We run stage shows and visitor tours, and one machine has to do both on the same day.
We need a full-size bipedal humanoid robot that performs and then walks among guests.

1. Volume is 500 a year. It is a premium product: looks and dependability come before price.
2. It stands between 1.5 and 1.95 m tall, is at most 600 mm across the shoulders with its arms down, and weighs no more than 65 kg, so that two people can lift it.
3. It walks, dances, punches, kicks and kneels. The thigh lifts at least 120° forward, the knee folds at least 130°, the arms rise at least 130° sideways, and the trunk bows at least 30° from the waist alone.
4. It rises from a crouch on one leg, and holds poses on one leg.
5. Each hand carries 3 kg at full stretch, hung or strapped on. The hands need not grasp.
6. It runs for 10 hours on a charge at an average draw of 115 W, from 72 V batteries that suit our chargers. One person renews the charge without tools and without shutting the robot down.
7. It works indoors in the dry. No cable shows outside the body.
8. A stop on the body and a wireless stop each cut power to the joints. The computers stay on.
9. It is ready after switch-on in any pose, without a reference run.
10. It can see, speak and show simple signs on its face.
11. The maker is a machine-building shop. It can't work magnesium, and it makes neither gears nor motors.

**Design reasoning**

**What the stage asks of the joints**

I plan for 55 kg, or 540 N, within the 65 kg allowed, and 1,730 mm of height. Four cases size the joints.

- Rising on one leg: the thigh is 382 mm long, so neither hip nor knee sees more than 540 × 0.382 = 206 N m.
- Pushing off: the toe lies 184 mm ahead of the ankle, which gives 540 × 0.184 = 99 N m.
- Standing on one leg with the trunk upright: the hip is 123 mm off the middle, so its roll axis holds 540 × 0.123 = 66 N m.
- Carrying 3 kg at full stretch: the load hangs 587 mm from the shoulder, 327 from the elbow and 147 from the first wrist axis. That is 17.3, 9.6 and 4.3 N m before the arm's own weight.

**Thirty-one axes from five drives**

Each leg has six axes, each arm seven, the waist three and the neck two. One family of hollow drives serves them all.

| Size | Where | Diameter, mm | Rated / peak, N m |
|---|---|---|---|
| A | Hip pitch, knees | 110 | 100 / 300 |
| B | Hip roll and yaw, waist yaw | 94 | 55 / 150 |
| C | Shoulders, ankles, waist tilt | 72 | 26 / 60 |
| D | Upper-arm yaw, elbows | 58 | 13 / 40 |
| E | Forearms, wrists, neck | 44 | 5 / 15 |

Length is scarce. The two hip pitch drives slope by 15°, and their rims pass about 2 mm apart in the pelvis. So torque has to come from rotor diameter and ratio.

Two planetary stages are the usual choice. Round size A's 17 mm rotor shaft the sun gear is at least 20 mm across, and the ring about 72, so two stages give (1 + 72/20)² = 21:1. The motor would then need 300 / (21 × 0.9) = 16 N m, or 94 kPa of shear in its air gap, where such motors give 30 to 40. A one-stage cycloidal set gives 54:1. The motor's 6.6 N m then becomes 6.6 × 54 × 0.9 = 321 N m, at 2 × 6.6 / (π × 0.082² × 0.016) = 39 kPa. The 90 % efficiency is still to be tested.

Six M5 screws at about 7 kN hold drive A by friction up to 6 × 7,000 × 0.15 × 0.0465 = 293 N m. Two 5 mm dowels take the rest. On the output's smaller circle six such screws hold 145 N m, and three 8 mm pins take the rest.

**The knee on its axis, ankle and waist on rods**

A knee drive up in the thigh, with a crank and rod, would slim the joint. Over 130° of travel that crank ends 25° from dead centre at best, and 300 N m falls to 127, just where a deep crouch needs most. So the drive sits on the knee's axis. The thigh holds it between two cheeks, one on the output and one on a 6904 ball bearing. If two 8 mm dowels, 50 mm apart, carry the whole 300 N m into the thigh, each takes 6 kN, or 119 MPa in shear.

At the ankle, one size C drive per axis gives 60 N m against the 99 needed. A size B is 94 mm across, more than the shank's depth of about 92 mm there. Instead two size C drives sit in the calf and push rods down to a universal joint. Both work on both axes: 2 × 0.95 × 60 = 114 N m in pitch and 90 in roll. The waist tilts in the same way. There, 3 kg in each outstretched hand asks 35 N m before the arms' own weight, and the pair is rated at 49.

**Bones from billet**

A slender section is a leg of the ankle fork, 16.9 by 7.95 mm at its root. A side blow of 1,000 N on one leg, 33 mm below it, gives 33,000 / (16.9 × 7.95² / 6) = 185 MPa. A common cast aluminium yields near 200. 7075-T6 yields near 500, so the frames are milled from it, and 500 robots a year don't call for forging dies. Every pocket is therefore open to a cutter from a few sides. Flat parts, the foot plates and battery lids, are laser-cut with holes drilled in a jig. Drive housings, caps and shafts are turned.

**Skin, feet and hands**

Most covers are PC-ABS half shells with 2.2 mm walls, injection moulded. Each pair parts on one plane, so its posts, pegs and openings all draw one way. Covers that turn on each other keep at least 0.5 mm between them. The visor is smoked polycarbonate, with a display and a camera behind it. Shoes are TPU on rubber soles. Since nothing needs grasping, the hands are rubber with fixed fingers, moulded over a milled fork, and save at least ten small drives.

**Ten hours, and a swap while awake**

One large pack would shut the robot down at every change. Two packs of forty 21700 cells each hold 72 V × 10 Ah = 720 Wh, and while one feeds alone, the drives must stay below the bus's peaks of 150 A. They slide in from the back on two thumb screws each. The robot's blades stay live during a swap, so they stand 4 mm down a slot 5 mm wide.

Two contactors in series feed the joints. The body stop and the wireless stop each have a contact in both coil circuits. The computers draw from converters ahead of the contactors. A resistor takes braking energy when the packs can't.

**Cables through the joints**

The drives have bores of 5 to 11 mm, and flat cables with keyed plugs run from one driver board to the next, through many of these bores. At the other joints they pass beside the drive, under the covers but for a short stretch at each wrist. Every output carries an absolute magnetic ring, so no reference run is needed. Motors, reducers, bearings, rod ends, cells, computers and sensors are bought.

**Building and opening it**

Each drive is built and tested on the bench. The pelvis takes its three drives, then the waist and the trunk frame with its electronics. Legs and arms are built aside and bolted on at their roll drives, then come the packs and the head. To take a leg off, one removes two covers, six M5 screws and a plug. An arm has six M4 screws. The shoe comes off by four screws reached through its sole.

**Against the brief**

The contactors, the delayed stop, the drives' lower limits on one pack, the wrists' small rubber covers and the battery plug's wider pocket named below aren't in the model that follows yet, and all five hold up its release.

- Volume: milled frames and moulded covers suit it, but the shop's hours for them and for 500 × 31 = 15,500 drives a year have to be worked out. Price: not costed. Dependability: not shown. The wear of reducers and rod ends in dancing has to be tested.
- Size: met, at 1,730 mm tall and about 510 across the shoulders. Mass: planned at 55 kg against 65. The parts have to be added up, contactors included, and the robot is to be weighed.
- Movement: the angles are met, with 135° at the hip, 145° at the knee, 150° at the arm and 35° at the waist. Walking, dancing, punching, kicking and kneeling are to be tested. Above 118° of thigh lift, the controller reduces the leg's inward roll from 25° to as little as 21°.
- Rising on one leg: met at a steady pace, with 206 N m at most against a peak of 300 through the whole travel. How long the drives can hold that above their rated 100 is to be tested.
- Poses on one leg: to be tested. An upright trunk asks 66 N m of a drive rated at 55, so long poses must lean over the standing leg.
- 3 kg a hand: lifting is met within the peaks. Holding at full stretch is to be tested, because with the arms' own weight the shoulder, elbow, wrist and waist come close to their rated 26, 13, 5 and 49 N m, or may pass them. That weight must first go into the sums, and a drive that passes its rating needs a stronger motor.
- Ten hours: met on paper, and to be tested. With new packs that are fully drained it is 2 × 72 × 10 / 115 = 12.5 h, which leaves a fifth of the charge for losses and ageing. Cells of 4 Ah would give 1,152 / 115 = 10.0 h, with no reserve at all. Dancing shortens the time. From one pack alone, peaks of 150 A are 75 A a cell, above the usual rating of 5 Ah cells. So the drives' limits must drop while one pack feeds alone, to a level that is still to be tested.
- 72 V, and a change without tools or shutdown: met by 20 cells of 3.6 V in series, thumb screws and the second pack, within those lower limits. Whether the buyer's chargers end at 20 × 4.2 = 84 V and fit the packs' socket is still to be asked.
- Indoor use: met. No cable outside: missed at the wrists, where a short stretch of thin black cable shows at the corner of the wrist block. A small rubber cover must be bonded over it, with its clearance checked through the wrist's whole travel.
- Both stops: missed so far. The circuit cuts the joints' power and leaves the computers on, but its contactors still need their place in the trunk. There are no brakes, so a stopped robot sinks. How well its motors damp the fall is to be tested. So each stop must switch a safety relay instead of the contactors' coils: the robot first kneels, and the relay cuts the power after a fixed delay, whatever the computers do. That delay has to be worked out, and stops in mid-stride tested, before guests come within reach of a fall.
- Start in any pose: met.
- Sight, speech and face: met by camera, speaker and display.
- Shop limits: met.

Other weak spots stay open. The ankle can't have full downward pitch and full roll together, so the dances must be checked against that. The large rotors make hip and knee give way less readily to a blow, and what their reducers stand is to be tested. The battery plug has only 0.04 mm of room in the trunk frame, less than moulded plugs vary, so its pocket must be widened.

design.py (build123d, millimetres) builds the pieces and their assembly, and ends with product, the parts list, where each made piece names the folder of its shop programs. Its other words: bodies: what moves as one, the first standing still; joins: how the copies of a body hold; joints: a tree, each at 0 in the pose drawn; loops: pins that close a linkage; couples: gears, screws, belts and cables; cables: drawn only; order: each copy with the way it comes from, and how far; show: about six seconds of the product at work; yearly: how many are made in a year; spec: the ratings, loads, sizes and flows of such a product; drives: what moves each axis; tools: tool points with their payload; balances: it walks, flies, swims or balances. Part 1 of 4:

FILE: design.py
import functools
import math
from bisect import bisect
from collections import defaultdict, namedtuple
from itertools import accumulate

from build123d import *


# ---------------------------------------------------------------- skeleton
# Each link has its own frame, as the robot stands with its arms down: x to its left, y rearward, z up.
ANKLE_HEIGHT, SHANK, THIGH = 68, 425, 382
HIP_X, HIP_SLOPE, HIP_REACH, HIP_DROP = 123, 15, 55, 20  # the pitch axis slopes down and out, and passes above the roll axis
WAIST_Z, SHOULDER_X, SHOULDER_Z, SHOULDER_RISE, SHOULDER_REACH = 195, 207, 316, 5, 64
NECK_Z, CROWN = 490, 170
UPPER_ARM, ELBOW_AHEAD, FOREARM_BEHIND, FOREARM, WRIST = 260, 14, 4, 180, 47
HIP_SEAM, THIGH_SEAM, SHOULDER_SEAM, ARM_SEAM, WRIST_SEAM = 63, 104, 63, 135, 134  # where covers part, from the joint before
PLAY = 0.25  # half the gap between covers that turn on each other


# ---------------------------------------------------------------- features that the pieces share
PRESS, SEAT, SLIP, BOND, BREAK = 0.02, 0.01, 0.04, 0.04, 0.3  # on the diameter: press fit, ball bearing seat (k5), pilot, bonded seat; lead-in chamfer
LEAD_IN, NIP = 0.5, 0.02  # chamfer at the mouth of a milled bore; how much a clamp squeezes a bearing ring
PITCH = {2: 0.4, 2.5: 0.45, 3: 0.5, 4: 0.7, 5: 0.8, 6: 1, 8: 1.25}
TAP_DRILL = {2: 1.6, 2.5: 2.05, 3: 2.5, 4: 3.3, 5: 4.2, 6: 5, 8: 6.8}
CLEAR = {2: 2.4, 2.5: 2.9, 3: 3.4, 4: 4.5, 5: 5.5, 6: 6.6, 8: 9}
X, Y, Z = (1, 0, 0), (0, 1, 0), (0, 0, 1)
CUT = Mode.SUBTRACT


def sin(degrees):
    return math.sin(math.radians(degrees))


def cos(degrees):
    return math.cos(math.radians(degrees))


def tan(degrees):
    return math.tan(math.radians(degrees))


def turned(profile):
    """Revolves a list of (diameter, z) about Z; a third number chamfers that corner."""
    with BuildPart() as part:
        with BuildSketch(Plane.XZ):
            Polygon(*[(d / 2, z) for d, z in chamfered(profile)], align=None)
        revolve(axis=Axis.Z)
    return part.part


def chamfered(profile):
    points = []
    for before, (d, z, *size), after in zip(profile[-1:] + profile, profile, profile[1:] + profile):
        for other in (before, after) if size else ():
            run = math.hypot((other[0] - d) / 2, other[1] - z)
            points.append((d + (other[0] - d) * size[0] / run, z + (other[1] - z) * size[0] / run))
        points += [] if size else [(d, z)]
    return points


def ring(bore, outside, z0, z1):
    return [(bore, z0), (outside, z0), (outside, z1), (bore, z1)]


def belt(circles):
    """The outline of a belt laid anticlockwise round circles (u, v, radius); it leaves a negative one outside, and a bare point is a sharp corner."""
    circles = [(Vector(u, v), (*r, 0)[0]) for u, v, *r in circles]
    if len(circles) == 1:
        return Face(Wire.make_circle(circles[0][1], Plane(circles[0][0])))
    runs = []
    for (a, r), (b, s) in zip(circles, circles[1:] + circles[:1]):
        way = (b - a).normalized().rotate(Axis.Z, math.degrees(math.asin((r - s) / (b - a).length)))
        out = Vector(way.Y, -way.X)
        runs.append((a + out * r, b + out * s, way))
    edges = []
    for (_, end, way), (start, stop, _) in zip(runs[-1:] + runs, runs):
        edges += [Edge.make_tangent_arc(end, way, start)] if (start - end).length > 1e-6 else []
        edges += [Edge.make_line(start, stop)] if (stop - start).length > 1e-6 else []
    return Face(Wire(edges))


def box(u0, v0, u1, v1, r=0):
    return [(u0 + r, v0 + r, r), (u1 - r, v0 + r, r), (u1 - r, v1 - r, r), (u0 + r, v1 - r, r)]


def both(half):
    """An outline from its right half, given from the bottom up."""
    return half + [(-u, *rest) for u, *rest in half[::-1] if u]


def prism(plane, circles, a, b):
    return Solid.extrude(plane.offset(a) * belt(circles), plane.z_dir * (b - a))


def along_x(circles, x0, x1):
    return prism(Plane.YZ, circles, x0, x1)


def along_y(circles, y0, y1):
    return prism(Plane.XZ, circles, -y1, -y0)


def along_z(circles, z0, z1):
    return prism(Plane.XY, circles, z0, z1)


def facing(origin, way, x_dir=None):
    return Plane(origin, x_dir or (Y if Vector(way).X else X), way)


def across(side, distance, spots=()):
    """A face across Y, so far to the front (-1) or rear (1), and where (x, z) spots lie on it."""
    return facing((0, side * distance, 0), (0, side, 0)), [(x, -side * z) for x, z in spots]


HOLES = []  # every hole that was last drawn, for the programs: kind, mouth, way in, size, depth
Bore = namedtuple("Bore", "kind at along d depth")


def bored(kind, face, spots, d, depth, profile):
    """Cuts one revolved hole at each spot of a face, down from it."""
    HOLES.extend(Bore(kind, face.from_local_coords(spot), -face.z_dir, d, depth) for spot in spots)
    tool = turned(profile)
    add([face.location * Pos(*spot) * tool for spot in spots], mode=CUT)


def drilled(face, spots, d, depth):
    bored("drill", face, spots, d, depth, ring(0, d, -depth, 0))


def reamed(face, spots, d, depth):
    bored("ream", face, spots, d, depth, ring(0, d, -depth, 0))


def led_in(face, d):
    """The chamfer at the mouth of a bore, on the side from which its part comes."""
    bored("lead-in", face, [(0, 0)], d, LEAD_IN, [(0, 0), (d + 2 * LEAD_IN, 0), (d - 0.2, -LEAD_IN - 0.1), (0, -LEAD_IN - 0.1)])


def beneath(face, depth):
    """The face that looks the other way, so far below."""
    return Plane(face.offset(-depth).origin, face.x_dir, -face.z_dir)


def dowelled(face, spots, d, depth):
    """Blind reamed holes, with the drill's hole beyond."""
    core, floor = d - 0.2, depth + 1
    bored("ream blind", face, spots, d, depth, [(0, 0), (d, 0), (d, -depth), (core, -depth), (core, -floor), (0, -floor - 0.3 * core)])


def countersunk(face, spots, screw, depth):
    """Clearance holes for ISO 10642 heads."""
    head, d = 2.24 * screw, CLEAR[screw]
    bored("countersink", face, spots, screw, depth, [(0, 0), (head, 0), (d, (d - head) / 2), (d, -depth), (0, -depth)])


def tapped(face, spots, d, depth, through=False):
    core, floor = TAP_DRILL[d], depth + 2 * PITCH[d]
    blind = [(0, 0), (d, 0), (d, -depth), (core, -depth), (core, -floor), (0, -floor - 0.3 * core)]
    bored("tap through" if through else "tap", face, spots, d, depth, ring(0, d, -depth, 0) if through else blind)


def make_screw(kind, d, length):
    """A standard screw to its sizes, with the head's bearing face (a countersunk head's top) at z = 0."""
    tip = [(d, -length + d / 10), (0.8 * d, -length), (0, -length)]
    head = {"ISO10642": [(0, 0), (2.24 * d, 0), (d, -0.62 * d)],
            "ISO4762": [(0, d), (SOCKET_HEAD.get(d), d), (SOCKET_HEAD.get(d), 0), (d, 0)],
            "TAPPING": [(0, 0.83 * d), (1.25 * d, 0.83 * d), (1.9 * d, 0.48 * d), (1.9 * d, 0), (d, 0)]}[kind]
    with BuildPart() as part:
        add(turned(head + ([(d, -length + 0.8 * d), (0.2 * d, -length), (0, -length)] if kind == "TAPPING" else tip)))
        with BuildSketch(Plane.XY.offset(head[0][1])):
            RegularPolygon(0.38 * d, 6)
        extrude(amount=-0.4 * d, mode=Mode.SUBTRACT)
    return part.part


SOCKET_HEAD = {2: 3.8, 2.5: 4.5, 3: 5.5, 4: 7, 5: 8.5, 6: 10, 8: 13}


# ---------------------------------------------------------------- joint drives
# One family of hollow-shaft drives in five sizes. The output face is z = 0 and the body lies below it
# The mounting screws clamp frame, bearing cap, ring gear and housing together, and with them the output bearing's outer ring; the ring gear's two dowels
# take its torque straight into the frame. The link's screws go through the output flange into the steel carrier, and clamp the inner ring.
# The reducers are cycloidal, in one stage: the discs have as many lobes as the ratio, and the ring has one roller more.
Drive = namedtuple("Drive", "d length nose seat mount mounts mount_circle mount_screw dowel cross rows out outs out_circle pin pilot hub tube shaft "
                            "gear gear_length stator rotor motor_length bearing shield thread ratio motor_peak rated peak rpm port lead lead_circle")
DRIVE = {
    "A": Drive(110, 62, 80, 8, 5, 6, 93, 20, 5, (60, 76, 8), 1, 5, 6, 46, 8, 25, 7.5, (11, 12), 17, 84, 20, 102, 82, 20, (17, 26, 7), 104, 106, 54, 6.6, 100, 300, 140, 17, 2.5, 90),
    "B": Drive(94, 62, 71, 8, 5, 6, 84, 20, 5, (50, 66, 8), 2, 5, 6, 39, 6, 22, 13, (11, 12), 17, 72, 13, 85, 66, 19, (17, 26, 7), 88, 90, 45, 4, 55, 150, 120, 17, 2, 73.5),
    "C": Drive(72, 53, 55, 6, 4, 6, 64, 16, 4, (40, 51, 5), 2, 4, 6, 31, 4, 18, 8, (9, 10), 15, 55, 12, 64, 48, 17, (15, 24, 7), 66, 68, 40, 1.8, 26, 60, 150, 16, 1.6, 54),
    "D": Drive(58, 48, 44, 5, 3, 4, 51.5, 14, 3, (30, 41, 5), 2, 4, 3, 22, 3, 11, 7, (7, 8), 12, 44, 9, 50, 37, 15, (12, 21, 7), 52, 54, 52, 0.92, 13, 40, 150, 15, 1.3, 42),
    "E": Drive(44, 42, 33.5, 4, 2.5, 4, 39, 12, 2, (20, 31, 5), 2, 2.5, 3, 14, 2, 8, 9.5, (5, 6), 10, 33, 7, 38, 25, 11, (10, 15, 6), 39.5, 41, 64, 0.27, 5, 15, 180, 11, 1, 31.5),
}
GAP, LIP, SPIGOT, CAP_FLANGE = 1, 2.5, 2, 1.5  # running gap at the output face, bearing lip, height of the pilot (the drive pins stand 1 higher), flange of the bearing cap
PIN_PLAY = 0.07  # on the diameter, round the reducer's pins where a pilot does the centring
SHIELD_WALL, BOARD_LIFT, BOARD, CAP_WALL, CAP_PITCH, RELIEF = 2, 1.5, 1.6, 1.2, 0.75, 1.6
Levels = namedtuple("Levels", "shoulder flange case cross gear discs motor web collar bearing shield board cap")


def levels(s):
    """Where each part of a drive begins, counted down from the output face."""
    shoulder, cross = -GAP - s.seat, -GAP - LIP
    flange, gear = shoulder - CAP_FLANGE, cross - s.rows * s.cross[2]
    motor = gear - s.gear_length - 0.5
    shield = motor - s.motor_length - 0.5
    bearing, board = shield - 0.5 + s.bearing[2], shield - SHIELD_WALL - BOARD_LIFT
    return Levels(shoulder, flange, flange - s.mount / 2, cross, gear, gear - s.gear_length / 5, motor, motor - 3, bearing + 1.5, bearing, shield, board, board - BOARD)


def circle(d, count, first=0):
    return [(d / 2 * cos(first + k * 360 / count), d / 2 * sin(first + k * 360 / count)) for k in range(count)]


def mount_spots(s):
    return circle(s.mount_circle, s.mounts, 180 / s.mounts)


def out_spots(s):
    return circle(s.out_circle, s.outs)


def pin_spots(s):
    return circle(s.out_circle, 3, 180 / s.outs)


def dowel_spots(s):
    return circle(s.mount_circle, 2)


def bearing_cap_profile(s):
    z, lip, bore = levels(s), s.cross[1] - 4, s.cross[1] - PRESS
    return [(lip, -GAP), (s.nose - SLIP, -GAP, BREAK), (s.nose - SLIP, z.shoulder), (s.d, z.shoulder, BREAK), (s.d, z.flange),
            (bore, z.flange, BREAK), (bore, z.cross - NIP), (lip, z.cross - NIP)]


def make_bearing_cap(size):
    """The output bearing centres it on the ring gear. One dowel clocks and holds it until the drive is bolted in; the other passes clear."""
    s = DRIVE[size]
    face, (tight, clear) = Plane.XY.offset(levels(s).shoulder), dowel_spots(s)
    with BuildPart() as part:
        add(turned(bearing_cap_profile(s)))
        drilled(face, [*mount_spots(s), clear], CLEAR[s.mount], CAP_FLANGE)
        reamed(face, [tight], s.dowel - PRESS, CAP_FLANGE)
    return part.part


def housing_profile(s):
    z, bore, stator = levels(s), s.gear - PRESS, s.stator + BOND
    return [(bore, z.case, BREAK), (s.d, z.case, BREAK), (s.d, -s.length, BREAK),
            (s.thread, -s.length), (s.thread, z.cap - RELIEF), (s.thread + 0.4, z.cap - RELIEF), (s.thread + 0.4, z.cap), (s.shield, z.cap),
            (s.shield, z.shield), (stator, z.shield, BREAK), (stator, z.motor - 2), (s.stator - 3, z.motor - 2), (s.stator - 3, z.motor + 2), (bore, z.motor + 2)]


def make_housing(size):
    s, z = DRIVE[size], levels(DRIVE[size])
    with BuildPart() as part:
        add(turned(housing_profile(s)))
        tapped(Plane.XY.offset(z.case), mount_spots(s), s.mount, s.mount_screw + GAP + z.case + 1)
    return part.part


def flange_profile(s):
    z, head, seat = levels(s), s.cross[0] + 3, s.cross[0] + PRESS
    return [(s.tube[1] + BOND, SPIGOT), (s.pilot - SLIP, SPIGOT, BREAK), (s.pilot - SLIP, 0), (head, 0, BREAK), (head, z.cross - NIP),
            (seat, z.cross - NIP), (seat, -s.hub, BREAK), (s.tube[1] + BOND, -s.hub, BREAK)]


def make_output_flange(size):
    """The output bearing centres it on the carrier. One drive pin is tight in it; the other two have play."""
    s = DRIVE[size]
    tight, *others = pin_spots(s)
    with BuildPart() as part:
        add(turned(flange_profile(s)))
        drilled(Plane.XY, out_spots(s), CLEAR[s.out], s.hub)
        reamed(Plane.XY, [tight], s.pin - PRESS, s.hub)
        reamed(Plane.XY, others, s.pin + PIN_PLAY, s.hub)
    return part.part


def shaft_profile(s):
    z, bore, seat = levels(s), s.tube[1] + 0.6, s.shaft + PRESS
    return [(bore, z.discs - 0.5), (seat, z.discs - 0.5, BREAK), (seat, z.collar), (s.shaft + 2, z.collar), (s.shaft + 2, z.bearing), (s.shaft + SEAT, z.bearing),
            (s.shaft + SEAT, z.board + 1.3, BREAK), (bore, z.board + 1.3)]


def make_rotor_shaft(size):
    return turned(shaft_profile(DRIVE[size]))


def shield_profile(s):
    z, outside = levels(s), s.bearing[1]
    top, rim, seat = z.bearing, s.shield + 2 * PRESS, outside - PRESS
    return [(seat, top, BREAK), (outside + 3, top), (outside + 3, z.shield), (rim, z.shield, BREAK), (rim, z.board), (s.shield - 2.5, z.board),
            (s.shield - 2.5, z.shield - SHIELD_WALL), (outside - 1.5, z.shield - SHIELD_WALL), (outside - 1.5, z.shield - 0.5), (seat, z.shield - 0.5)]


LEAD_ANGLES = (90, 210, 330)  # where the stator's three leads pass the shield and enter the board


def lead_spots(s):
    return circle(s.lead_circle, 3, -LEAD_ANGLES[0])


def make_end_shield(size):
    s = DRIVE[size]
    with BuildPart() as part:
        add(turned(shield_profile(s)))
        drilled(Plane.XY.offset(levels(s).shield), lead_spots(s), s.lead + 1, SHIELD_WALL)
    return part.part


def cap_window(s):
    return min(s.tube[1] + 36, s.shield - 9)


def cap_profile(s):
    z = levels(s)
    return [(s.shield - 2.5, z.cap), (s.thread, z.cap, 0.5), (s.thread, -s.length), (cap_window(s), -s.length),
            (cap_window(s), -s.length + CAP_WALL), (s.shield - 2.5, -s.length + CAP_WALL)]


def spanner_spots(s):
    return circle((cap_window(s) + s.shield - 2.5) / 2, 2, 90)


def make_drive_cap(size):
    s = DRIVE[size]
    with BuildPart() as part:
        add(turned(cap_profile(s)))
        drilled(Plane((0, 0, -s.length), (1, 0, 0), (0, 0, -1)), spanner_spots(s), 1.5 if size == "E" else 2.5, CAP_WALL)
    return part.part


def tube_profile(s):
    return ring(*s.tube, levels(s).cap - 3.5, SPIGOT)


def make_cable_tube(size):
    return turned(tube_profile(DRIVE[size]))


def make_driver_board(size):
    s = DRIVE[size]
    with BuildPart() as part:
        with BuildSketch():
            Circle(s.shield / 2 - 0.2)
            Circle(s.tube[1] / 2 + 0.5, mode=Mode.SUBTRACT)
            with Locations(*circle(s.lead_circle, 3, LEAD_ANGLES[0])):
                Circle(s.lead / 2, mode=Mode.SUBTRACT)
        extrude(amount=BOARD)
    return part.part


def make_rotor_bearing_ring(size, outer):
    s = DRIVE[size]
    return make_bearing_ring(s.bearing, outer, levels(s).bearing)


def make_bearing_ring(sizes, outer, top):
    bore, outside, width = sizes
    wall = (outside - bore) / 3
    return turned(ring(bore + wall + 0.2, outside, top - width, top) if outer else ring(bore, bore + wall, top - width, top))


def make_cross_ring(size, outer):
    s = DRIVE[size]
    (bore, outside, _), z = s.cross, levels(s)
    middle = (bore + outside) / 2
    return turned(ring(middle + 0.1, outside, z.gear, z.cross) if outer else ring(bore, middle - 0.1, z.gear, z.cross))


def make_output_seal(size):
    s = DRIVE[size]
    return turned(ring(s.cross[0] + 3, s.cross[1] - 4, -GAP - 2, -GAP))


def pin_profile(d, z0, z1):
    return [(0, z0), (d, z0), (d, z1, BREAK), (0, z1)]


def make_ring_gear(size):
    """The reducer's ring, with its bolting flange, two dowels, and the collar that centres it on the output bearing."""
    s, z = DRIVE[size], levels(DRIVE[size])
    collar, rollers, bottom = s.cross[1] + PRESS, s.cross[1] - 4, z.gear - s.gear_length
    with BuildPart() as part:
        add(turned([(collar, z.flange, BREAK), (s.d, z.flange), (s.d, z.case), (s.gear, z.case), (s.gear, bottom, BREAK), (rollers, bottom), (rollers, z.gear), (collar, z.gear)]))
        drilled(Plane.XY.offset(z.flange), mount_spots(s), CLEAR[s.mount], z.flange - z.case)
        dowel = turned(pin_profile(s.dowel, z.flange, z.shoulder + s.dowel))
        with Locations(*dowel_spots(s)):
            add(dowel)
    return part.part


def carrier_thread(s):
    """From and to where the link's screws find their thread in the carrier."""
    return -s.hub, -s.hub - s.out - 2.5


def make_carrier(size):
    """The reducer's output: its tapped hub with three drive pins, and both cycloid discs on its six rollers."""
    s, z = DRIVE[size], levels(DRIVE[size])
    bore, hub, eye, rim, disc = s.tube[1] + 1, s.cross[0] - PRESS, s.shaft + 4.4, s.cross[1] - 4.4, (z.discs - z.motor - 1.5) / 2
    with BuildPart() as part:
        add(turned([(bore, -s.hub), (hub, -s.hub, BREAK), (hub, z.gear), (s.cross[0] + 3, z.gear), (s.cross[0] + 3, z.discs), (bore, z.discs)]))
        add([turned(ring(eye, rim, top - disc, top)) for top in (z.discs - 0.5, z.discs - 1 - disc)])
        with BuildSketch(Plane.XY.offset(z.discs)):
            with Locations(*circle((eye + hub) / 2, 6)):
                Circle((hub - eye) / 8)
        extrude(amount=-1 - disc)
        pin = turned(pin_profile(s.pin, -s.hub, SPIGOT + 1))
        with Locations(*pin_spots(s)):
            add(pin)
        drilled(Plane.XY.offset(-s.hub), out_spots(s), s.out, -s.hub - carrier_thread(s)[1])
    return part.part


def make_eccentric(size):
    s = DRIVE[size]
    return turned(ring(s.shaft, s.shaft + 4, levels(s).motor, levels(s).discs - 0.5))


def make_stator(size):
    s = DRIVE[size]
    top, bottom, outside, bore = levels(s).motor, levels(s).motor - s.motor_length, s.stator, s.rotor + 1
    return turned([(bore + 1, top), (outside - 4, top), (outside - 4, top - 2), (outside, top - 2), (outside, bottom + 2), (outside - 4, bottom + 2),
                   (outside - 4, bottom), (bore + 1, bottom), (bore, bottom + 2), (bore, top - 2)])


def make_rotor(size):
    s = DRIVE[size]
    z, hollow = levels(s), max(s.rotor - 9, s.bearing[1] + 4.5)
    bottom = z.motor - s.motor_length + 2
    return turned([(s.shaft, z.motor - 0.5), (s.rotor - 4, z.motor - 0.5), (s.rotor, z.motor - 2), (s.rotor, bottom), (hollow, bottom), (hollow, z.web),
                   (s.shaft + 5, z.web), (s.shaft + 5, z.collar), (s.shaft, z.collar)])


def make_rotor_encoder(size):
    s = DRIVE[size]
    z, bore = levels(s), s.shaft + SEAT + BOND
    return turned([(bore, z.shield - 0.5), (s.shaft + 1.5, z.shield - 0.5), (s.shaft + 1.5, z.shield - 1), (s.bearing[1] - 2.2, z.shield - 1),
                   (s.bearing[1] - 2.2, z.board + 1.8), (bore, z.board + 1.8)])


def make_output_encoder(size):
    s = DRIVE[size]
    return turned(ring(s.tube[1] + BOND, s.tube[1] + 6, levels(s).cap - 3.5, levels(s).cap - 1.5))


def seat(size, face):
    """Where a drive is bolted in: the bore for its nose, its two dowels, and its screws."""
    s = DRIVE[size]
    reamed(face.offset(-GAP), [(0, 0)], s.nose, s.seat)
    led_in(beneath(face, GAP + s.seat), s.nose)
    reamed(face.offset(-GAP), dowel_spots(s), s.dowel + PIN_PLAY, s.seat)
    countersunk(face.offset(-GAP), mount_spots(s), s.mount, s.seat)


def flange(size, face, thick):
    """Where a link is bolted on a drive's output: the bore for its pilot, its three drive pins, and its screws."""
    s = DRIVE[size]
    reamed(face.offset(thick), [(0, 0)], s.pilot, thick)
    led_in(beneath(face, 0), s.pilot)
    reamed(face.offset(thick), pin_spots(s), s.pin + PRESS, thick)
    countersunk(face.offset(thick), out_spots(s), s.out, thick)


# ---------------------------------------------------------------- sculpted bodies
# A skin is lofted along Z through rows (z, half width, front depth, rear depth, front fullness, rear fullness, half width of the front facet, shift in X).
# It parts on y = 0. Fullness 2 is an ellipse, 6 nearly square. An end is open (None), or closed over a depth as a "dome", an "ear" about Y or a "barrel" about X.
Skin = namedtuple("Skin", "rows bottom top count", defaults=(None, None, 16))
WALL, SEAM, DRAFT, LEAN, FRONT, REAR = 2.2, 0.1, 0.6, 1.5, -1, 1


def closed(row, depth, how):
    """The rows that round off an end."""
    z, half, front, rear, n_front, n_rear, facet, shift = row
    for f in (0.12, 0.25, 0.4, 0.55, 0.7, 0.82, 0.92, 0.98, 1):
        ear = (1 - (1 - f * f) ** (n_front / 2)) ** (1 / n_front)
        wide, deep = {"dome": (f, f), "ear": (f, ear), "barrel": (1 - 0.1 * (1 - f) ** 2, f)}[how]
        full = [2 + (n - 2) * f ** 2 if how == "ear" else n for n in (n_front, n_rear)]
        yield z + depth * (1 - math.sqrt(1 - f * f)), half * wide, front * deep, rear * deep, *full, facet * wide, shift


def evenly(rows, count):
    """Rows at even steps, on curves that pass through the given ones and never overshoot them."""
    steps = [math.hypot(b[0] - a[0], max(abs(v - u) for u, v in zip(a[1:4], b[1:4]))) for a, b in zip(rows, rows[1:])]
    rates = [[(v - u) / h for u, v in zip(a, b)] for a, b, h in zip(rows, rows[1:], steps)]
    slopes = [rates[0], *([2 * p * q / (p + q) if p * q > 0 else 0 for p, q in zip(a, b)] for a, b in zip(rates, rates[1:])), rates[-1]]
    run, out = [0, *accumulate(steps)], []
    for i in range(count):
        s = i * run[-1] / (count - 1)
        k = min(bisect(run, s), len(steps)) - 1
        t, h = (s - run[k]) / steps[k], steps[k]
        out.append([(1 + 2 * t) * (1 - t) ** 2 * a + t * (1 - t) ** 2 * h * p + t * t * (3 - 2 * t) * b + t * t * (t - 1) * h * q
                    for a, b, p, q in zip(rows[k], rows[k + 1], slopes[k], slopes[k + 1])])
    return out


def stations(skin, inset=0):
    """The sections of a skin, or of the surface that lies so far inside it."""
    rows = [(*r, 0, 0)[:8] for r in skin.rows]
    if skin.bottom:
        rows = [*closed(rows[0], *skin.bottom), *rows[1:]]
    if skin.top:
        rows = [*rows[:-1], *reversed(list(closed(rows[-1], -skin.top[0], skin.top[1])))]
    if not inset:
        return evenly(rows, skin.count)
    fine = evenly(rows, 240)
    heights, (z0, z1) = [r[0] for r in fine], (fine[0][0], fine[-1][0])

    def at(z):
        k = max(min(bisect(heights, z), len(fine) - 1), 1)
        return [a + (b - a) * (z - heights[k - 1]) / (heights[k] - heights[k - 1]) for a, b in zip(fine[k - 1], fine[k])]

    low, high, inner = z0 + (inset if skin.bottom else -1), z1 - (inset if skin.top else -1), []
    for row in fine[::3] + fine[-1:]:
        z = low + (row[0] - z0) * (high - low) / (z1 - z0)
        near = [(at(z + inset * sin(a)), inset * cos(a)) for a in range(-90, 91, 15)]
        left, right, front, rear = (max(min(size(r) - less for r, less in near), floor) for size, floor in (
            (lambda r: r[1] - r[7], -99), (lambda r: r[1] + r[7], -99), (lambda r: r[2], 1), (lambda r: r[3], 1)))
        inner.append((z, (left + right) / 2, front, rear, *at(z)[4:7], (right - left) / 2))
    return evenly(inner, skin.count)


def outline(row, side, slope):
    """The control points of one half of a section. It runs 2 past the parting, and leans in by the draft."""
    z, half, front, rear, n_front, n_rear, facet, shift = row
    deep, n, facet = (front, n_front, min(facet, 0.8 * half)) if side == FRONT else (rear, n_rear, 0)
    lean = min(slope * deep, 0.5 * half)
    last = math.acos((facet / half) ** (n / 2))
    fine = [(math.cos(last * k / 80) ** (2 / n) if k < 80 or facet else 0, math.sin(last * k / 80) ** (2 / n) / math.sin(last) ** (2 / n)) for k in range(81)]
    fine = [((half - lean * v) * u, deep * v) for u, v in fine]
    run = [0, *accumulate(math.dist(a, b) for a, b in zip(fine, fine[1:]))]
    points = [(half + 2 * lean / deep, -2)]
    for share in (0.09, 0.3, 0.52, 0.74, 0.92) if facet else (0.07, 0.26, 0.44, 0.62, 0.81):
        k = bisect(run, share * run[-1])
        points.append(tuple(a + (b - a) * (share * run[-1] - run[k - 1]) / (run[k] - run[k - 1]) for a, b in zip(fine[k - 1], fine[k])))
    points += [fine[-1], (0.8 * fine[-1][0], deep * 1.008)] if facet else []
    points += [(0, deep * (1.02 if facet else 1.003))] + [(-x, y) for x, y in points[::-1]]
    return [(shift + x, side * y, z) for x, y in points]


def outlines(skin, side, inset=0):
    rows = stations(skin, inset)
    near = [(rows[max(k - 1, 0)], rows[min(k + 1, len(rows) - 1)]) for k in range(len(rows))]
    steep = [min(math.hypot(1, (abs(b[1] - a[1]) + abs(b[7] - a[7])) / (b[0] - a[0])), 4) for a, b in near]
    return [outline(row, side, tan(LEAN) * s) for row, s in zip(rows, steep)]


def spline(points):
    spans = len(points) - 3
    return Edge.make_bspline(points, [0] * 3 + list(range(spans + 1)) + [spans] * 3, 3)


@functools.cache
def lofted(skin, side, inset=0):
    """One half of a skin as a solid, or what lies so far inside it."""
    wires = []
    for k, (first, *middle, last) in enumerate(outlines(skin, side, inset)):
        tip = tan(0.8) * (bool(skin.bottom) * max(1 - k / 3, 0) - bool(skin.top) * max(1 - (skin.count - 1 - k) / 3, 0))  # a closed end has draft too
        first, last = ((x, y - side * inset / 2, z) for x, y, z in (first, last))
        points = [(x, y, z + tip * side * y) for x, y, z in (first, *middle, last)]
        wires.append(Wire([spline(points), Edge.make_line(points[-1], points[0])]))
    return Solid.make_loft(wires)


@functools.cache
def whole(skin, inset=0):
    """Both halves of a skin as one solid."""
    wires = []
    for front, rear in zip(outlines(skin, FRONT, inset), outlines(skin, REAR, inset)):
        right, left = (((a[0] + b[0]) / 2, 0, a[2]) for a, b in ((front[1], rear[1]), (front[-2], rear[-2])))
        wires.append(Wire([spline([right, *front[1:-1], left]), spline([left, *rear[-2:0:-1], right])]))
    return Solid.make_loft(wires)


# A half shell is pulled along Y. Windows and pods are formed by the cavity, ribs and notches by the core.
Shell = namedtuple("Shell", "skin side windows ribs notches inset seam pods", defaults=((), (), (), 0, SEAM, ()))
POST, PILOT, WELL, PEG = 5.8, 2.35, 6.4, 4  # boss and pilot hole for a 2.9 screw, well for its head, locating peg


def make_shell(shell):
    with BuildPart() as room:
        add(lofted(shell.skin, shell.side, shell.inset + WALL))
        if shell.ribs:
            add(shell.ribs, mode=CUT)
    with BuildPart() as part:
        add([lofted(shell.skin, shell.side, shell.inset), *shell.pods])
        add(room.part, mode=CUT)
        add([along_y(box(-600, -600, 600, 600), *sorted((shell.side * shell.seam, -shell.side * 20))), *shell.windows, *shell.notches], mode=CUT)
    return part.part


def window(circles, side, start=-8, end=130):
    """An outline on the parting, drawn out along the pull with draft, so that it grows."""
    ends = [Plane.XZ.offset(-side * y) * belt(grown(circles, y * tan(DRAFT))) for y in (start, end)]
    return Solid.make_loft([face.outer_wire() for face in ends], ruled=True)


def notch(circles, side, depth):
    """An outline on the parting, drawn in to a depth with draft, so that it shrinks."""
    return Solid.make_loft([(Plane.XZ.offset(-side * y) * belt(grown(circles, -y * tan(2)))).outer_wire() for y in (-8, depth)], ruled=True)


def recess(skin, side, circles, depth, margin=2 * WALL):
    """A shallow step in the surface, with the wall stepping in behind it: its rib and its window."""
    return (window(grown(circles, margin), side) - lofted(skin, side, depth + WALL), window(circles, side, 10) - lofted(skin, side, depth))


def sunk(skin, side, circles, depth, start=-8):
    """A seam or a step that is so shallow that the wall behind it runs on: its window."""
    return window(circles, side, start) - lofted(skin, side, depth)


def grown(circles, by):
    """An outline moved outward all round; its sharp corners stay sharp."""
    out = []
    for before, (u, v, *r), after in zip(circles[-1:] + circles, circles, circles[1:] + circles):
        if r and r[0]:
            out.append((u, v, r[0] + by))
        else:
            a, b = Vector(u - before[0], v - before[1]).normalized(), Vector(after[0] - u, after[1] - v).normalized()
            shift = Vector(a.Y + b.Y, -a.X - b.X) * (by / (1 + a.dot(b)))
            out.append((u + shift.X, v + shift.Y))
    return out


def trim(z, way, side):
    """Cuts an open end off square: all that lies above (1) or below (-1) z."""
    return window(box(-300, min(z, z + way * 40), 300, max(z, z + way * 40)), side)


def pin(x, z, side, profile):
    """A round feature along the pull, from (diameter, distance from the parting) pairs."""
    return facing((x, 0, z), (0, side, 0)).location * turned([(0, profile[0][1]), *profile, (0, profile[-1][1])])


def boss(skin, side, x, z, face):
    """A post from the wall to a face of the frame, with a pilot hole that is cored nearly to the wall: its rib and its notch."""
    solid, slope = lofted(skin, side), 2 * tan(0.6)
    wall = min(side * p.Y for dx in (-1.2, 1.2) for p, _ in solid.find_intersection_points(Axis((x + dx, 0, z), Y)) if side * p.Y > 0)
    deep = min(wall - 2.6, face + 22)
    return pin(x, z, side, [(POST, face), (POST + 130 * slope, face + 130)]), pin(x, z, side, [(PILOT + slope, face - 1), (PILOT - (deep - face) * slope, deep)])


def well(side, x, z, face):
    """A tube from the wall to a face of the frame, with a floor for a screw's head: its rib and its window."""
    slope = 2 * tan(DRAFT)
    return (pin(x, z, side, [(WELL + 3, face), (WELL + 3 + 130 * slope, face + 130)]),
            pin(x, z, side, [(3.3, face - 0.5), (3.4, face + 2), (WELL, face + 2), (WELL + 130 * slope, face + 130)]))


def cored_boss(side, x, z, face):
    """A long post under another cover, which is hollow from outside but for its tip: its rib, its window and its notch."""
    slope = 2 * tan(DRAFT)
    return (pin(x, z, side, [(POST, face), (POST + 0.3, face + 14), (WELL + 3, face + 16), (WELL + 3 + 130 * slope, face + 130)]),
            pin(x, z, side, [(WELL, face + 18), (WELL + 130 * slope, face + 130)]), pin(x, z, side, [(PILOT + slope, face - 1), (PILOT - 16 * slope, face + 16)]))


def peg(side, x, z, face, deep=6):
    """A peg that is pressed into the frame, up to its shoulder."""
    return pin(x, z, side, [(PEG - 0.6, face - deep), (PEG + 0.08, face - deep + 1), (PEG + 0.08, face), (PEG + 0.3, face), (PEG + 0.3 + 260 * tan(0.55), face + 130)])


# ---------------------------------------------------------------- skins
HEAD = Skin(((-32, 52, 73, 44, 2.5, 2.2), (0, 62, 81, 56, 2.4, 2.2), (45, 73, 86, 78, 2.3, 2.2), (80, 77, 87, 88, 2.2, 2.2), (CROWN, 77, 85, 90, 2.1, 2.1)), (12, "dome"), (72, "dome"), 24)
NECK = Skin(((382, 96, 49, 52, 2, 2), (393, 95, 49, 52, 2, 2), (403, 76, 46, 49, 2, 2), (417, 56, 43, 46, 2, 2), (438, 45, 41, 43, 2, 2), (460, 44, 41, 44, 2, 2), (476, 43, 41, 43, 2, 2)), count=18)
TRUNK = Skin(((-20, 90, 82, 76, 3, 3), (8, 116, 102, 87, 3.6, 4), (38, 126, 106, 91, 3.8, 4.5), (120, 131, 108, 93, 3.8, 4.5), (200, 140, 108, 93, 3.6, 4.2), (220, 145, 109.5, 93, 3.5, 4), (244, 153, 116, 92, 3.3, 3.7), (275, 161, 111, 90, 3.2, 3.5),
              (315, 166, 96, 86, 3.2, 3.3), (355, 156, 77, 75, 3, 3), (380, 139, 59, 62, 2.6, 2.6), (397, 92, 48, 52, 2.1, 2.1)), count=30)
PELVIS = Skin(((-30, 104, 67, 67, 5, 5), (50, 108, 67, 67, 4.4, 4.4), (80, 102, 67, 66, 3.3, 3.3), (102, 90, 66, 63, 2.8, 2.6), (124, 68, 63, 60, 2.1, 2.1), (145, 61, 61, 59, 2, 2), (194, 60.5, 63, 59.5, 2, 2)), (64, "barrel"), None, 24)
HIP = Skin(((-67, 65, 65, 65, 2, 2, 0, -20), (-52, 66, 65, 65, 2.1, 2.1, 0, -19), (-35, 65, 60, 60, 2.8, 2.8, 0, -14), (-15, 60, 55, 55, 4.4, 4.4, 0, -6), (56, 56, 51, 51, 6, 6)), None, (56, "ear"))
HIP_FORK = Skin(((-108, 67, 69, 67, 2.3, 2.3), (-80, 66, 68, 67, 2.5, 2.5), (-45, 58, 66, 66, 3.2, 3.2), (54, 54, 64, 64, 4.5, 4.5)), None, (54, "ear"))
THIGH_SKIN = Skin(((-THIGH - 57, 51, 66, 57, 5, 6, 33), (-345, 52, 70, 46, 4.2, 5, 33), (-315, 55, 73, 38, 3.6, 4.4, 34), (-280, 58, 77, 35, 3.3, 4, 34), (-245, 61, 80, 37, 3.2, 3.6, 34), (-205, 65, 81, 52, 3.2, 3.2, 34),
                   (-155, 67, 76, 64, 2.7, 2.6, 30), (-100, 67, 69, 67, 2.3, 2.3, 14)), (57, "barrel"), None, 26)
SHANK_SKIN = Skin(((-SHANK - 22, 41, 36, 54, 2.8, 10, 24), (-395, 42.5, 39, 53, 2.8, 10, 24), (-340, 47, 45, 50, 2.6, 10, 24), (-260, 51, 54, 49, 2.5, 5, 24), (-175, 58, 61, 53, 2.3, 3, 24), (-125, 58, 62, 48, 2.3, 3, 24),
                   (-81, 51, 62, 36, 2.5, 3, 24), (-63, 37.5, 61, 26, 3.4, 4, 24), (-48, 37, 60.5, 38.5, 4.2, 9, 26), (-26, 37, 60, 55.5, 5.5, 14, 29), (58.5, 37, 58.5, 60.5, 7, 14, 29)), None, (58.5, "barrel"), 48)
SHOE = Skin(((-184, 27, 19, 11, 2, 5, 4), (-166, 42, 24, 11, 2, 5, 6), (-140, 54, 31, 11, 1.9, 5, 8), (-112, 58, 40, 11, 1.8, 5, 10), (-84, 56, 55, 11, 1.5, 5, 12), (-68, 53, 75, 11, 1.35, 5, 13), (-45, 49, 106, 11, 1.3, 5, 13),
             (0, 46, 100, 11, 3, 5, 13), (78, 48, 72, 11, 4, 5, 13)), (6, "dome"), (36, "ear"), 30)
SHOULDER = Skin(((-67, 66, 63, 63, 2, 2), (-55, 61, 60, 60, 2.1, 2.1), (-42, 51, 53, 53, 2.4, 2.4, 0, -3), (-22, 45, 46, 46, 3.8, 3.8, 0, -2), (43, 43, 43, 43, 6, 6)), None, (43, "ear"))
SHOULDER_FORK = Skin(((-139, 46, 46, 46, 2, 2), (-90, 48, 49, 49, 2.1, 2.1), (-45, 47, 54, 54, 2.5, 2.5), (45, 45, 54, 54, 3, 3)), None, (45, "ear"))
# These four part from left to right: the half width is fore and aft.
UPPER_ARM_SKIN = Skin(((-35, 35, 26.5, 26.5, 7, 7), (22, 35.5, 26.5, 26.5, 6, 6, 0, 7), (42, 36.5, 26.8, 26.8, 3.4, 3.4, 0, 12), (62, 39.5, 36, 36, 2.3, 2.3, 0, 15), (90, 44, 43, 43, 2.1, 2.1, 0, 15),
                       (129, 46, 46, 46, 2, 2, 0, 14)), (35, "ear"), None, 22)
FOREARM_SKIN = Skin(((-138, 35, 35, 35, 2.1, 2.1, 0, 4), (-92, 36, 37, 37, 2.4, 2.4, 0, 4), (-48, 35, 40, 40, 3.6, 3.6, 0, 5), (36, 36, 40, 40, 6, 6)), None, (36, "ear"))
WRIST_FORK = Skin(((-24, 25, 32, 32, 5, 5), (20, 31, 34, 34, 3.2, 3.2), (50, 35, 35, 35, 2.1, 2.1)), (20, "ear"), None)
PALM = Skin(((-134, 37, 11, 11, 4, 4), (-104, 40, 15, 15, 3.5, 3.5), (-72, 37, 19, 19, 3, 3), (-46, 25, 17, 17, 2.6, 2.6), (-34, 24, 17, 17, 3, 3), (-20, 27, 19, 19, 4, 4)), (7, "barrel"))


# ---------------------------------------------------------------- frames, milled from billet
# Hip and shoulder links are drawn about their roll axis with X along their pitch axis; the right ones are the left ones turned round.
HIP_PITCH_FACE, HIP_ROLL_FACE, HIP_YAW_FACE = facing((-HIP_REACH, 0, HIP_DROP), X, Z), facing((0, -35.5, 0), (0, -1, 0)), facing((0, 0, -74), Z)
SHOULDER_PITCH_FACE, SHOULDER_ROLL_FACE, ARM_YAW_FACE = facing((-SHOULDER_REACH, 0, 0), X, Z), facing((0, -29, 0), (0, -1, 0)), facing((0, 0, -60), Z)
HIP_PLACE, SHOULDER_PLACE = Pos(HIP_X, 0, 0) * Rot(0, HIP_SLOPE, 0), Pos(SHOULDER_X, 0, SHOULDER_Z) * Rot(0, -SHOULDER_RISE, 0)
WAIST_YAW_FACE, NECK_YAW_FACE, NECK_PITCH_FACE = facing((0, 0, 166), Z), facing((0, 0, 383), Z), facing((20.5, 0, 0), X)
ELBOW_FACE, TWIST_FACE = facing((24, 0, 0), X), facing((0, 0, FOREARM - 84), Z)
DEVIATION_FACE, WRIST_PITCH_FACE = facing((21.5, 0, 0), X), facing((0, -21.5, 0), (0, -1, 0), Z)
KNEE_FACE, KNEE_BEARING, CHEEK_IN, CHEEK_OUT = facing((34, 0, 0), X), (20, 37, 9), 39, 46
CRANK, CRANK_THICK, STUD, ANCHOR = 34, 8, 10, 27  # ankle and waist: crank radius and thickness, a rod end's centre above its seat, half the span of the fixed rod ends
ANKLE_FACES = facing((25, -14, -130), X), facing((-25, -14, -206), (-1, 0, 0))
TILT_FACE = facing((ANCHOR + STUD + CRANK_THICK, -50, 100), (-1, 0, 0))  # so that both waist rods lie parallel
WAIST_DROP, HEEL_DROP = 12, -10  # the fixed rod ends lie so many degrees below their cross, for a long lever where the load is greatest
CROSS, LUG, LUG_THICK, CROSS_PIN, BUSH = (15, 25, 10), 12, 10, 10, (12, 9, 18, 1)  # half sizes of the cross; its lugs and pins; a bush's diameter and length, then its flange's
LUG_X, LUG_Y, WIDE_LUG = CROSS[0] + BUSH[3] + 0.05, CROSS[1] + BUSH[3] + 0.05, CRANK + 8
PELVIS_FOOT, PELVIS_FLANGE, PELVIS_FLAT, PELVIS_WELLS = 102, 9, 50, [(-12, 161), (12, 161)]
PELVIS_SCREWS, PELVIS_DOWELS = [(43, -42.5), (59, -29), (59, 29), (43, 42.5)], [(51, -36), (51, 36)]
PELVIS_TONGUE, PELVIS_POSTS = (51, 47.5), [(-12, 92), (12, 92)]
HIP_PEG, HIP_COVER_POST, SHOULDER_PEG, SHOULDER_COVER_POST = (-50, 63), (-35, 60), (-57, 34), (-43, 34)
HIP_COVER_FACES, SHOULDER_COVER_FACES = (34.5, 31, 1), (28, 23, 4)  # the link's front, its rear, and the rear of the lobe that the cover screw passes
HIP_POSTS, SHOULDER_POSTS = [(-49, -68), (49, -68)], [(-31, -55), (31, -55)]
DOWEL = {6: 16, 8: 16}  # ISO 2338, diameter and length; half of it is pressed into the frame


def make_hip_mount():
    """The cup that holds a hip pitch drive, drawn in the pitch axis's own slope; its pad lies level."""
    s, top = DRIVE["A"], HIP_PITCH_FACE.origin.X - GAP
    level = Plane(HIP_PLACE.inverse() * Pos(0, 0, PELVIS_FOOT))
    with BuildPart() as part:
        add(along_x([(0, HIP_DROP, 60)], top - 44, top))
        add(along_x([(0, HIP_DROP, 60), (48, HIP_DROP + 55, -11), (37, HIP_DROP + 72), (-37, HIP_DROP + 72), (-48, HIP_DROP + 55, -11)], top - 44, top - 22))
        add(along_x([(0, HIP_DROP, 60), (60, HIP_DROP + 38.5, -11), (49, HIP_DROP + 72), (-49, HIP_DROP + 72), (-60, HIP_DROP + 38.5, -11)], top - 56, top - 36))
        add(along_x(box(-70, -70, 70, HIP_DROP + 30), top - 56, top - 44), mode=CUT)
        split(bisect_by=level, keep=Keep.BOTTOM)
        add(along_x([(0, HIP_DROP, s.d / 2 + 0.5)], top - 56, top - s.seat), mode=CUT)
        seat("A", HIP_PITCH_FACE)
        tapped(level, PELVIS_SCREWS, 6, 11.5)
        dowelled(level, PELVIS_DOWELS, 6 - PRESS, DOWEL[6] / 2)
    return part.part


def make_pelvis_frame():
    s, top, flange_top = DRIVE["B"], WAIST_YAW_FACE.origin.Z - GAP, Plane.XY.offset(PELVIS_FOOT + PELVIS_FLANGE)
    lobes = [(x, y, 7.2) for x, y in PELVIS_SCREWS]
    with BuildPart() as part:
        add(along_z([(0, 0, 52.5)], PELVIS_FOOT, top))
        add(along_z([*lobes, (0, 0, 52.5), *[(-x, -y, r) for x, y, r in lobes], (0, 0, 52.5)], PELVIS_FOOT, PELVIS_FOOT + PELVIS_FLANGE))
        add(along_z([(0, 0, s.d / 2 + 0.5)], PELVIS_FOOT, top - s.seat), mode=CUT)
        add(along_z(box(-17, -PELVIS_TONGUE[0], 17, -PELVIS_TONGUE[1]), PELVIS_FOOT - 16, PELVIS_FOOT))  # the tongue for the front cover
        drilled(*across(FRONT, PELVIS_TONGUE[0], PELVIS_POSTS), 3.2, PELVIS_TONGUE[0] - PELVIS_TONGUE[1])
        for side in (FRONT, REAR):
            add(along_y(box(-24, 142, 24, 180), *sorted((side * PELVIS_FLAT, side * 60))), mode=CUT)  # flats for the covers
        tapped(*across(REAR, PELVIS_FLAT, PELVIS_WELLS), 3, 7)
        dowelled(*across(FRONT, PELVIS_FLAT, PELVIS_WELLS), PEG, 7)
        add(along_y(box(-16, PELVIS_FOOT - 10, 16, PELVIS_FOOT + 12), 40, 60), mode=CUT)  # cable way
        seat("B", WAIST_YAW_FACE)
        countersunk(flange_top, PELVIS_SCREWS + [(-x, y) for x, y in PELVIS_SCREWS], 6, PELVIS_FLANGE)
        reamed(flange_top, PELVIS_DOWELS + [(-x, y) for x, y in PELVIS_DOWELS], 6 + PRESS, PELVIS_FLANGE)
    return part.part


def anchor_face(way, side, drop):
    """Where a rod end is screwed into a clevis."""
    return facing((way * (ANCHOR - STUD), side * CRANK * cos(drop), -CRANK * sin(drop)), (way, 0, 0))

def clevis(floor, side, drop):
    """The two lugs that carry a cross on its roll axis; the one on that side is wider, and takes both rod ends."""
    half, shoulder = ANCHOR - STUD, round(7 - CRANK * sin(drop))
    add(along_y([(-LUG, floor), (LUG, floor), (0, 0, LUG)], *sorted((-side * LUG_Y, -side * (LUG_Y + LUG_THICK)))))
    add(along_y(both([(half, floor), (half, shoulder), (5, max(shoulder, LUG))]), *sorted((side * LUG_Y, side * WIDE_LUG))))
    reamed(facing((0, side * WIDE_LUG, 0), (0, side, 0)), [(0, 0)], BUSH[0] - PRESS, WIDE_LUG + LUG_Y + LUG_THICK)
    for way in (1, -1):
        tapped(anchor_face(way, side, drop), [(0, 0)], 8, 8)


PLATFORM_FACE, FOOT_PLATE = WAIST_YAW_FACE.offset(-WAIST_Z), (-58, -50)
HEEL_SCREWS = [(x, y) for x in (-11, 11) for y in (-14, 14)]


def make_waist_platform():
    floor = PLATFORM_FACE.origin.Z
    with BuildPart() as part:
        add(along_z([(-18, 6 - WIDE_LUG, 6), (18, 6 - WIDE_LUG, 6), (0, 0, 30), (LUG, LUG_Y + LUG_THICK), (-LUG, LUG_Y + LUG_THICK), (0, 0, 30)], floor, floor + 7))
        clevis(floor, FRONT, WAIST_DROP)
        flange("B", PLATFORM_FACE, 7)
    return part.part


def make_heel_bracket():
    floor, half = FOOT_PLATE[1], ANCHOR - STUD
    with BuildPart() as part:
        add(along_z(box(-half, -LUG_Y - LUG_THICK, half, WIDE_LUG), floor, floor + 14))
        clevis(floor, REAR, HEEL_DROP)
        tapped(facing((0, 0, floor), (0, 0, -1)), HEEL_SCREWS, 5, 14, through=True)
    return part.part


def make_cross():
    x, y, z = CROSS
    with BuildPart() as part:
        add(along_y(box(-x, -z, x, z, 4), -y, y))
        for face, half in ((facing((x, 0, 0), X), x), (facing((0, y, 0), Y), y)):
            reamed(face, [(0, 0)], CROSS_PIN - PRESS, 2 * half)
            led_in(face, CROSS_PIN - PRESS)
            led_in(beneath(face, 2 * half), CROSS_PIN - PRESS)
    return part.part


FOOT_PLATE_OUTLINE = [(0, -128, 36), (0, -92, 40), (0, 30, 30), (0, -92, 40)]
FOOT_PLATE_WINDOWS, SHOE_PEGS = [[(0, -126, 22)]], [(-27, -100), (27, -100)]


def make_foot_plate():
    thick = FOOT_PLATE[1] - FOOT_PLATE[0]
    with BuildPart() as part:
        add(along_z(FOOT_PLATE_OUTLINE, *FOOT_PLATE))
        add([along_z(w, *FOOT_PLATE) for w in FOOT_PLATE_WINDOWS], mode=CUT)
        countersunk(facing((0, 0, FOOT_PLATE[0]), (0, 0, -1)), HEEL_SCREWS, 5, thick)
        reamed(Plane.XY.offset(FOOT_PLATE[1]), SHOE_PEGS, PEG, thick)
    return part.part


def cover_holes(peg, post, faces):
    """A link's holes for the peg of each cover, and for the screw that draws both on."""
    front, rear, lobe = faces
    dowelled(*across(REAR, rear, [peg]), PEG, 7)
    dowelled(*across(FRONT, front, [peg]), PEG, 7)
    drilled(*across(REAR, lobe, [post]), 3.2, lobe + front)


def make_hip_link():
    foot, front, (_, rear, lobe) = -HIP_REACH, HIP_ROLL_FACE.origin.Y + GAP, HIP_COVER_FACES
    with BuildPart() as part:
        add(along_y([(foot, -12), (0, 0, 48), (-14, 58, -7), (-34, 60, 5), (-50, 63, 5)], front, front + 8))
        add(along_y([(foot, -12), (foot + 7.5, -12), (-41.3, 48.8, -6.2), (-34, 60, 5), (-50, 63, 5)], front, lobe))
        add(along_y([(foot, -12), (foot + 7.5, -12), (-41.3, 48.8, -6.2), (*HIP_PEG, 5)], front, rear))
        flange("A", HIP_PITCH_FACE, 7.5)
        seat("B", HIP_ROLL_FACE)
        cover_holes(HIP_PEG, HIP_COVER_POST, HIP_COVER_FACES)
    return part.part


def fork(size, roll_face, thick, hub, next_size, yaw_face, deep, posts):
    """A cheek on a roll drive's output, and the floor that carries the yaw drive's output and the covers."""
    front, floor, (post, _), r = roll_face.origin.Y, yaw_face.origin.Z, posts[1], DRIVE[next_size].out_circle / 2 + 9
    add(along_y([(-hub, floor), (hub, floor), (0, 0, hub)], front - thick, front))
    add(along_z([(-hub, front - thick), (hub, front - thick), (hub, -12), (post + 4, -12), (post + 4, 12), (r + 2, 16.5, -4.5), (0, 0, r), (-r - 2, 16.5, -4.5), (-post - 4, 12), (-post - 4, -12), (-hub, -12)], floor, floor + deep))
    flange(size, roll_face, thick)
    flange(next_size, yaw_face, deep)
    drilled(facing((0, 12, 0), Y), [(x, -z) for x, z in posts], 3.2, 24)


def make_hip_fork():
    with BuildPart() as part:
        fork("B", HIP_ROLL_FACE, 12, 32, "B", HIP_YAW_FACE, 12, HIP_POSTS)
    return part.part


def make_shoulder_fork():
    with BuildPart() as part:
        fork("C", SHOULDER_ROLL_FACE, 8, 23, "D", ARM_YAW_FACE, 9, SHOULDER_POSTS)
    return part.part


THIGH_WELLS, THIGH_PEG, PILLAR, BEAM = [(-4, -118), (10, -132)], (2, -122), (53, 60), (-14, 18)
POST_FACES = (-30, 4)  # front and rear of a leg's frame, where the shells are screwed through it
THIGH_POSTS, KNEE_POSTS = [(x, z) for z in (-155, -222) for x in (-27, 27)], [(x, 95 - THIGH) for x in (-29, 29)]
KNEE_BARS, BAR_FRONT, BAR_REAR, BAR_WEB = (70, 120), -47, -3, 6  # the two bars that the cheeks are bolted on, above the knee
CHEEK_SCREWS, CHEEK_DOWELS = [(y, z) for z in KNEE_BARS for y in (BAR_FRONT + 8, BAR_REAR - 8)], [((BAR_FRONT + BAR_REAR) / 2, z) for z in KNEE_BARS]


def outward(way, x, spots, z=0):
    """A face across X, so far to the left (1) or right (-1), and where (y, z) spots lie on it."""
    return facing((way * x, 0, z), (way, 0, 0)), [(u, way * v) for u, v in spots]


def make_thigh_frame():
    """The cage round the yaw drive, a pocketed beam, and the bars for both cheeks of the knee."""
    top, (inner, outer), (left, right), (front, rear) = HIP_YAW_FACE.origin.Z - GAP, PILLAR, BEAM, POST_FACES
    low, high = (z - THIGH for z in KNEE_BARS)
    with BuildPart() as part:
        add(along_z([(right, -outer), (0, 0, 49), (right, outer), (left, outer), (0, 0, 49), (left, -outer)], top - 8, top))
        add(along_x([(outer, top), (-outer, top), (-outer, -160), (BAR_FRONT - 7, high + 8, -7), (BAR_FRONT + 8, low, 8), (BAR_REAR - 8, low, 8), (BAR_REAR + 7, high - 8, -7), (outer, -148)], *BEAM))
        add(along_x(box(-inner, -150, inner, top - 8, 6.2), *BEAM), mode=CUT)
        for pocket in ([(-46, -167, 7), (-39, -210, 7), (10, -210, 7), (35, -167, 7)], [(-36, -234, 7), (-34, -246, 7), (-10, -246, 7), (-3, -234, 7)],
                       box(BAR_FRONT + BAR_WEB, low + 8, BAR_REAR - 6, high - 8, 7)):
            add([along_x(pocket, left, 0), along_x(pocket, 4, right)], mode=CUT)
        add([along_x(box(front, z - 5, rear, z + 5), x - 5, 5 - x) for x, z in THIGH_POSTS[::2]])
        add(along_x([(BAR_FRONT + 8, low, 8), (BAR_REAR - 8, low, 8), (BAR_FRONT + BAR_WEB + 7, low + 15, -7), (BAR_FRONT + BAR_WEB + 7, high - 15, -7),
                     (BAR_REAR - 8, high, 8), (BAR_FRONT + 8, high, 8)], -CHEEK_IN, CHEEK_IN))
        seat("B", HIP_YAW_FACE)
        for way in (1, -1):
            tapped(*outward(way, CHEEK_IN, CHEEK_SCREWS, -THIGH), 6, 14)
            dowelled(*outward(way, CHEEK_IN, CHEEK_DOWELS, -THIGH), 8 - PRESS, DOWEL[8] - (CHEEK_OUT - CHEEK_IN) + 0.5)
        tapped(*across(REAR, outer, THIGH_WELLS), 3, outer - inner, through=True)
        reamed(*across(FRONT, outer, [THIGH_PEG]), PEG, outer - inner)
        drilled(*across(REAR, rear, THIGH_POSTS), 3.2, rear - front)
        drilled(*across(FRONT, -BAR_FRONT, KNEE_POSTS), 3.2, BAR_WEB)
    return part.part


def cheek(way, hub, inner):
    """A plate from the thigh's bars down to the knee, with a boss on its inner side. It keeps ahead of the rear shell."""
    sweep = BAR_REAR + 7, math.sqrt((hub + 7.1) ** 2 - (BAR_REAR + 7) ** 2), -7
    add(along_x([(0, 0, hub), sweep, (BAR_REAR - 8, KNEE_BARS[1], 8), (BAR_FRONT + 8, KNEE_BARS[1], 8), (BAR_FRONT + 8, 50, 8)], *sorted((way * CHEEK_IN, way * CHEEK_OUT))))
    add(along_x([(0, 0, hub)], *sorted((way * inner, way * CHEEK_OUT))))
    countersunk(*outward(way, CHEEK_OUT, CHEEK_SCREWS), 6, CHEEK_OUT - CHEEK_IN)
    reamed(*outward(way, CHEEK_OUT, CHEEK_DOWELS), 8 + PRESS, CHEEK_OUT - CHEEK_IN)


def make_knee_cheek():
    with BuildPart() as part:
        cheek(1, 31, KNEE_FACE.origin.X)
        flange("A", KNEE_FACE, CHEEK_OUT - KNEE_FACE.origin.X)
    return part.part


IDLER_FACE = facing((1 + KNEE_BEARING[2] - CHEEK_OUT, 0, 0), X)  # the knee's second bearing lies behind this, on a lip of 1


def make_idler_cheek():
    _, outside, width = KNEE_BEARING
    with BuildPart() as part:
        cheek(-1, 23, -IDLER_FACE.origin.X)
        reamed(IDLER_FACE, [(0, 0)], outside - PRESS, width)
        led_in(IDLER_FACE, outside - PRESS)
        drilled(IDLER_FACE, [(0, 0)], outside - 5, width + 1)
    return part.part


SHANK_HALF, SHANK_POSTS = ANKLE_FACES[0].origin.X - GAP, [(0, -70), (0, -292)]
BRIDGE, BRIDGE_SCREWS, BRIDGE_DOWELS = (KNEE_FACE.origin.X - DRIVE["A"].length - 0.5, -33.5), [(-17, -80), (-4, -65)], [(-18, -64), (-3, -81)]  # its inner and outer face
SHANK_TOP = -DRIVE["A"].d / 2 - 1
TONGUE_HALF, TONGUE_TOP = 32, 69  # the shin's pocket for the shoe's tongue: half its width, and its height above the ankle
FORK_FRONT, FORK_ROOT = 8, 40  # the fork's face behind that pocket, and the height at which its legs join
KNEE_SLIDE, KNEE_PRESS = 0.02, 0.05  # on the diameter: the second bearing floats on its pin (f6), and the pin is tight in the bridge
KNEE_PIN, KNEE_PIN_LENGTH = KNEE_BEARING[0] - KNEE_SLIDE, BRIDGE[0] + CHEEK_OUT - 1
KNEE_PIN_PROFILE = [(12, 0), (KNEE_PIN, 0, 0.5), (KNEE_PIN, KNEE_PIN_LENGTH, 0.5), (12, KNEE_PIN_LENGTH)]


def make_knee_pin():
    return turned(KNEE_PIN_PROFILE)


def make_knee_bridge():
    """It reaches up behind the knee drive, between its two plugs, and holds the pin of the second bearing."""
    (inner, outer), face = BRIDGE, beneath(IDLER_FACE, 0)
    with BuildPart() as part:
        add(along_x([(0, 0, 13), (-24, SHANK_TOP), (-24, -88), (4, -88), (4, SHANK_TOP)], outer, inner))
        add(along_x(box(-24, -88, 4, SHANK_TOP), outer, -SHANK_HALF))
        add(along_x([(0, 0, 12.5)], face.origin.X, inner))
        reamed(face, [(0, 0)], KNEE_PIN - KNEE_PRESS, inner - face.origin.X)
        led_in(face, KNEE_PIN - KNEE_PRESS)
        countersunk(*outward(-1, -outer, BRIDGE_SCREWS), 6, -outer - SHANK_HALF)
        reamed(*outward(-1, -outer, BRIDGE_DOWELS), 6 + PRESS, -outer - SHANK_HALF)
    return part.part


def make_shank_frame():
    """The seat of the knee drive, the pockets of both ankle drives, and the ankle's fork."""
    (_, y, upper), (_, _, lower) = (face.origin for face in ANKLE_FACES)
    half, s, (front, rear), cheek_x = SHANK_HALF, DRIVE["C"], POST_FACES, LUG_X + LUG_THICK
    wide, plate, stem = s.d / 2 + 2.5, KNEE_FACE.origin.X - GAP - DRIVE["A"].seat, [(front, -86), (rear, -86), (rear + 7, -60, -7)]
    with BuildPart() as part:
        add(along_x([(front, SHANK_TOP), (front - 7, -86, -7), (y, upper, wide), (y, lower, wide), (front - 7, -254, -7), (front + 7, -310, 7),
                     (-FORK_FRONT - 7, TONGUE_TOP + 2 - SHANK, -7), (-FORK_FRONT - 7, LUG - SHANK, -7), (0, -SHANK, LUG),
                     (rear + 7, -340, -7), (rear + 7, -254, -7), (y, lower, wide), (y, upper, wide), (rear + 7, -86, -7), (rear, SHANK_TOP)], -half, half))
        add(along_x([(0, 0, 53), (front - 7, -48, -7), *stem], plate, KNEE_FACE.origin.X - GAP))
        add(along_x([(0, 0, 53), *stem], plate, plate + 6))
        add(along_x(box(front, -86, rear, SHANK_TOP), half, plate))
        add(along_x([(0, -SHANK, LUG - 2)], -cheek_x, cheek_x))
        seat("A", KNEE_FACE)
        for face in ANKLE_FACES:
            way, z = face.z_dir.X, face.origin.Z
            add(along_x([(y, z, s.d / 2 + 0.5)], *sorted((-way * half, way * (half - s.seat)))), mode=CUT)
            seat("C", face)
            for pocket in ([(-12, -312, 11), (-7, -328, 7)], [(-13, -260, 11), (-13, -272, 11)]):
                add(along_x(pocket, *sorted((way * 3, way * half))), mode=CUT)
        add(along_y(box(-LUG_X, -SHANK - 30, LUG_X, -SHANK + FORK_ROOT, 7), -40, 40), mode=CUT)
        tapped(*outward(-1, half, BRIDGE_SCREWS), 6, 11.5)
        dowelled(*outward(-1, half, BRIDGE_DOWELS), 6 - PRESS, DOWEL[6] / 2)
        reamed(facing((cheek_x, 0, -SHANK), X), [(0, 0)], BUSH[0] - PRESS, 2 * cheek_x)
        drilled(*across(REAR, rear, SHANK_POSTS), 3.2, rear - front)
    return part.part


def make_crank():
    with BuildPart() as part:
        add(along_z([(0, 0, 22), (0, CRANK, 8)], 0, CRANK_THICK))
        flange("C", Plane.XY, CRANK_THICK)
        tapped(Plane.XY.offset(CRANK_THICK), [(0, CRANK)], 8, CRANK_THICK, through=True)
    return part.part


ROD_END, ROD, ROD_THREAD = 24, 12, 14  # from a rod end's centre to its shoulder; a rod's diameter, and the depth of its M8 threads
ROD_SPAN = {"Long ankle rod": 294, "Short ankle rod": 218, "Waist rod": 106}  # between the balls; with these each crank swings evenly about square to its rod
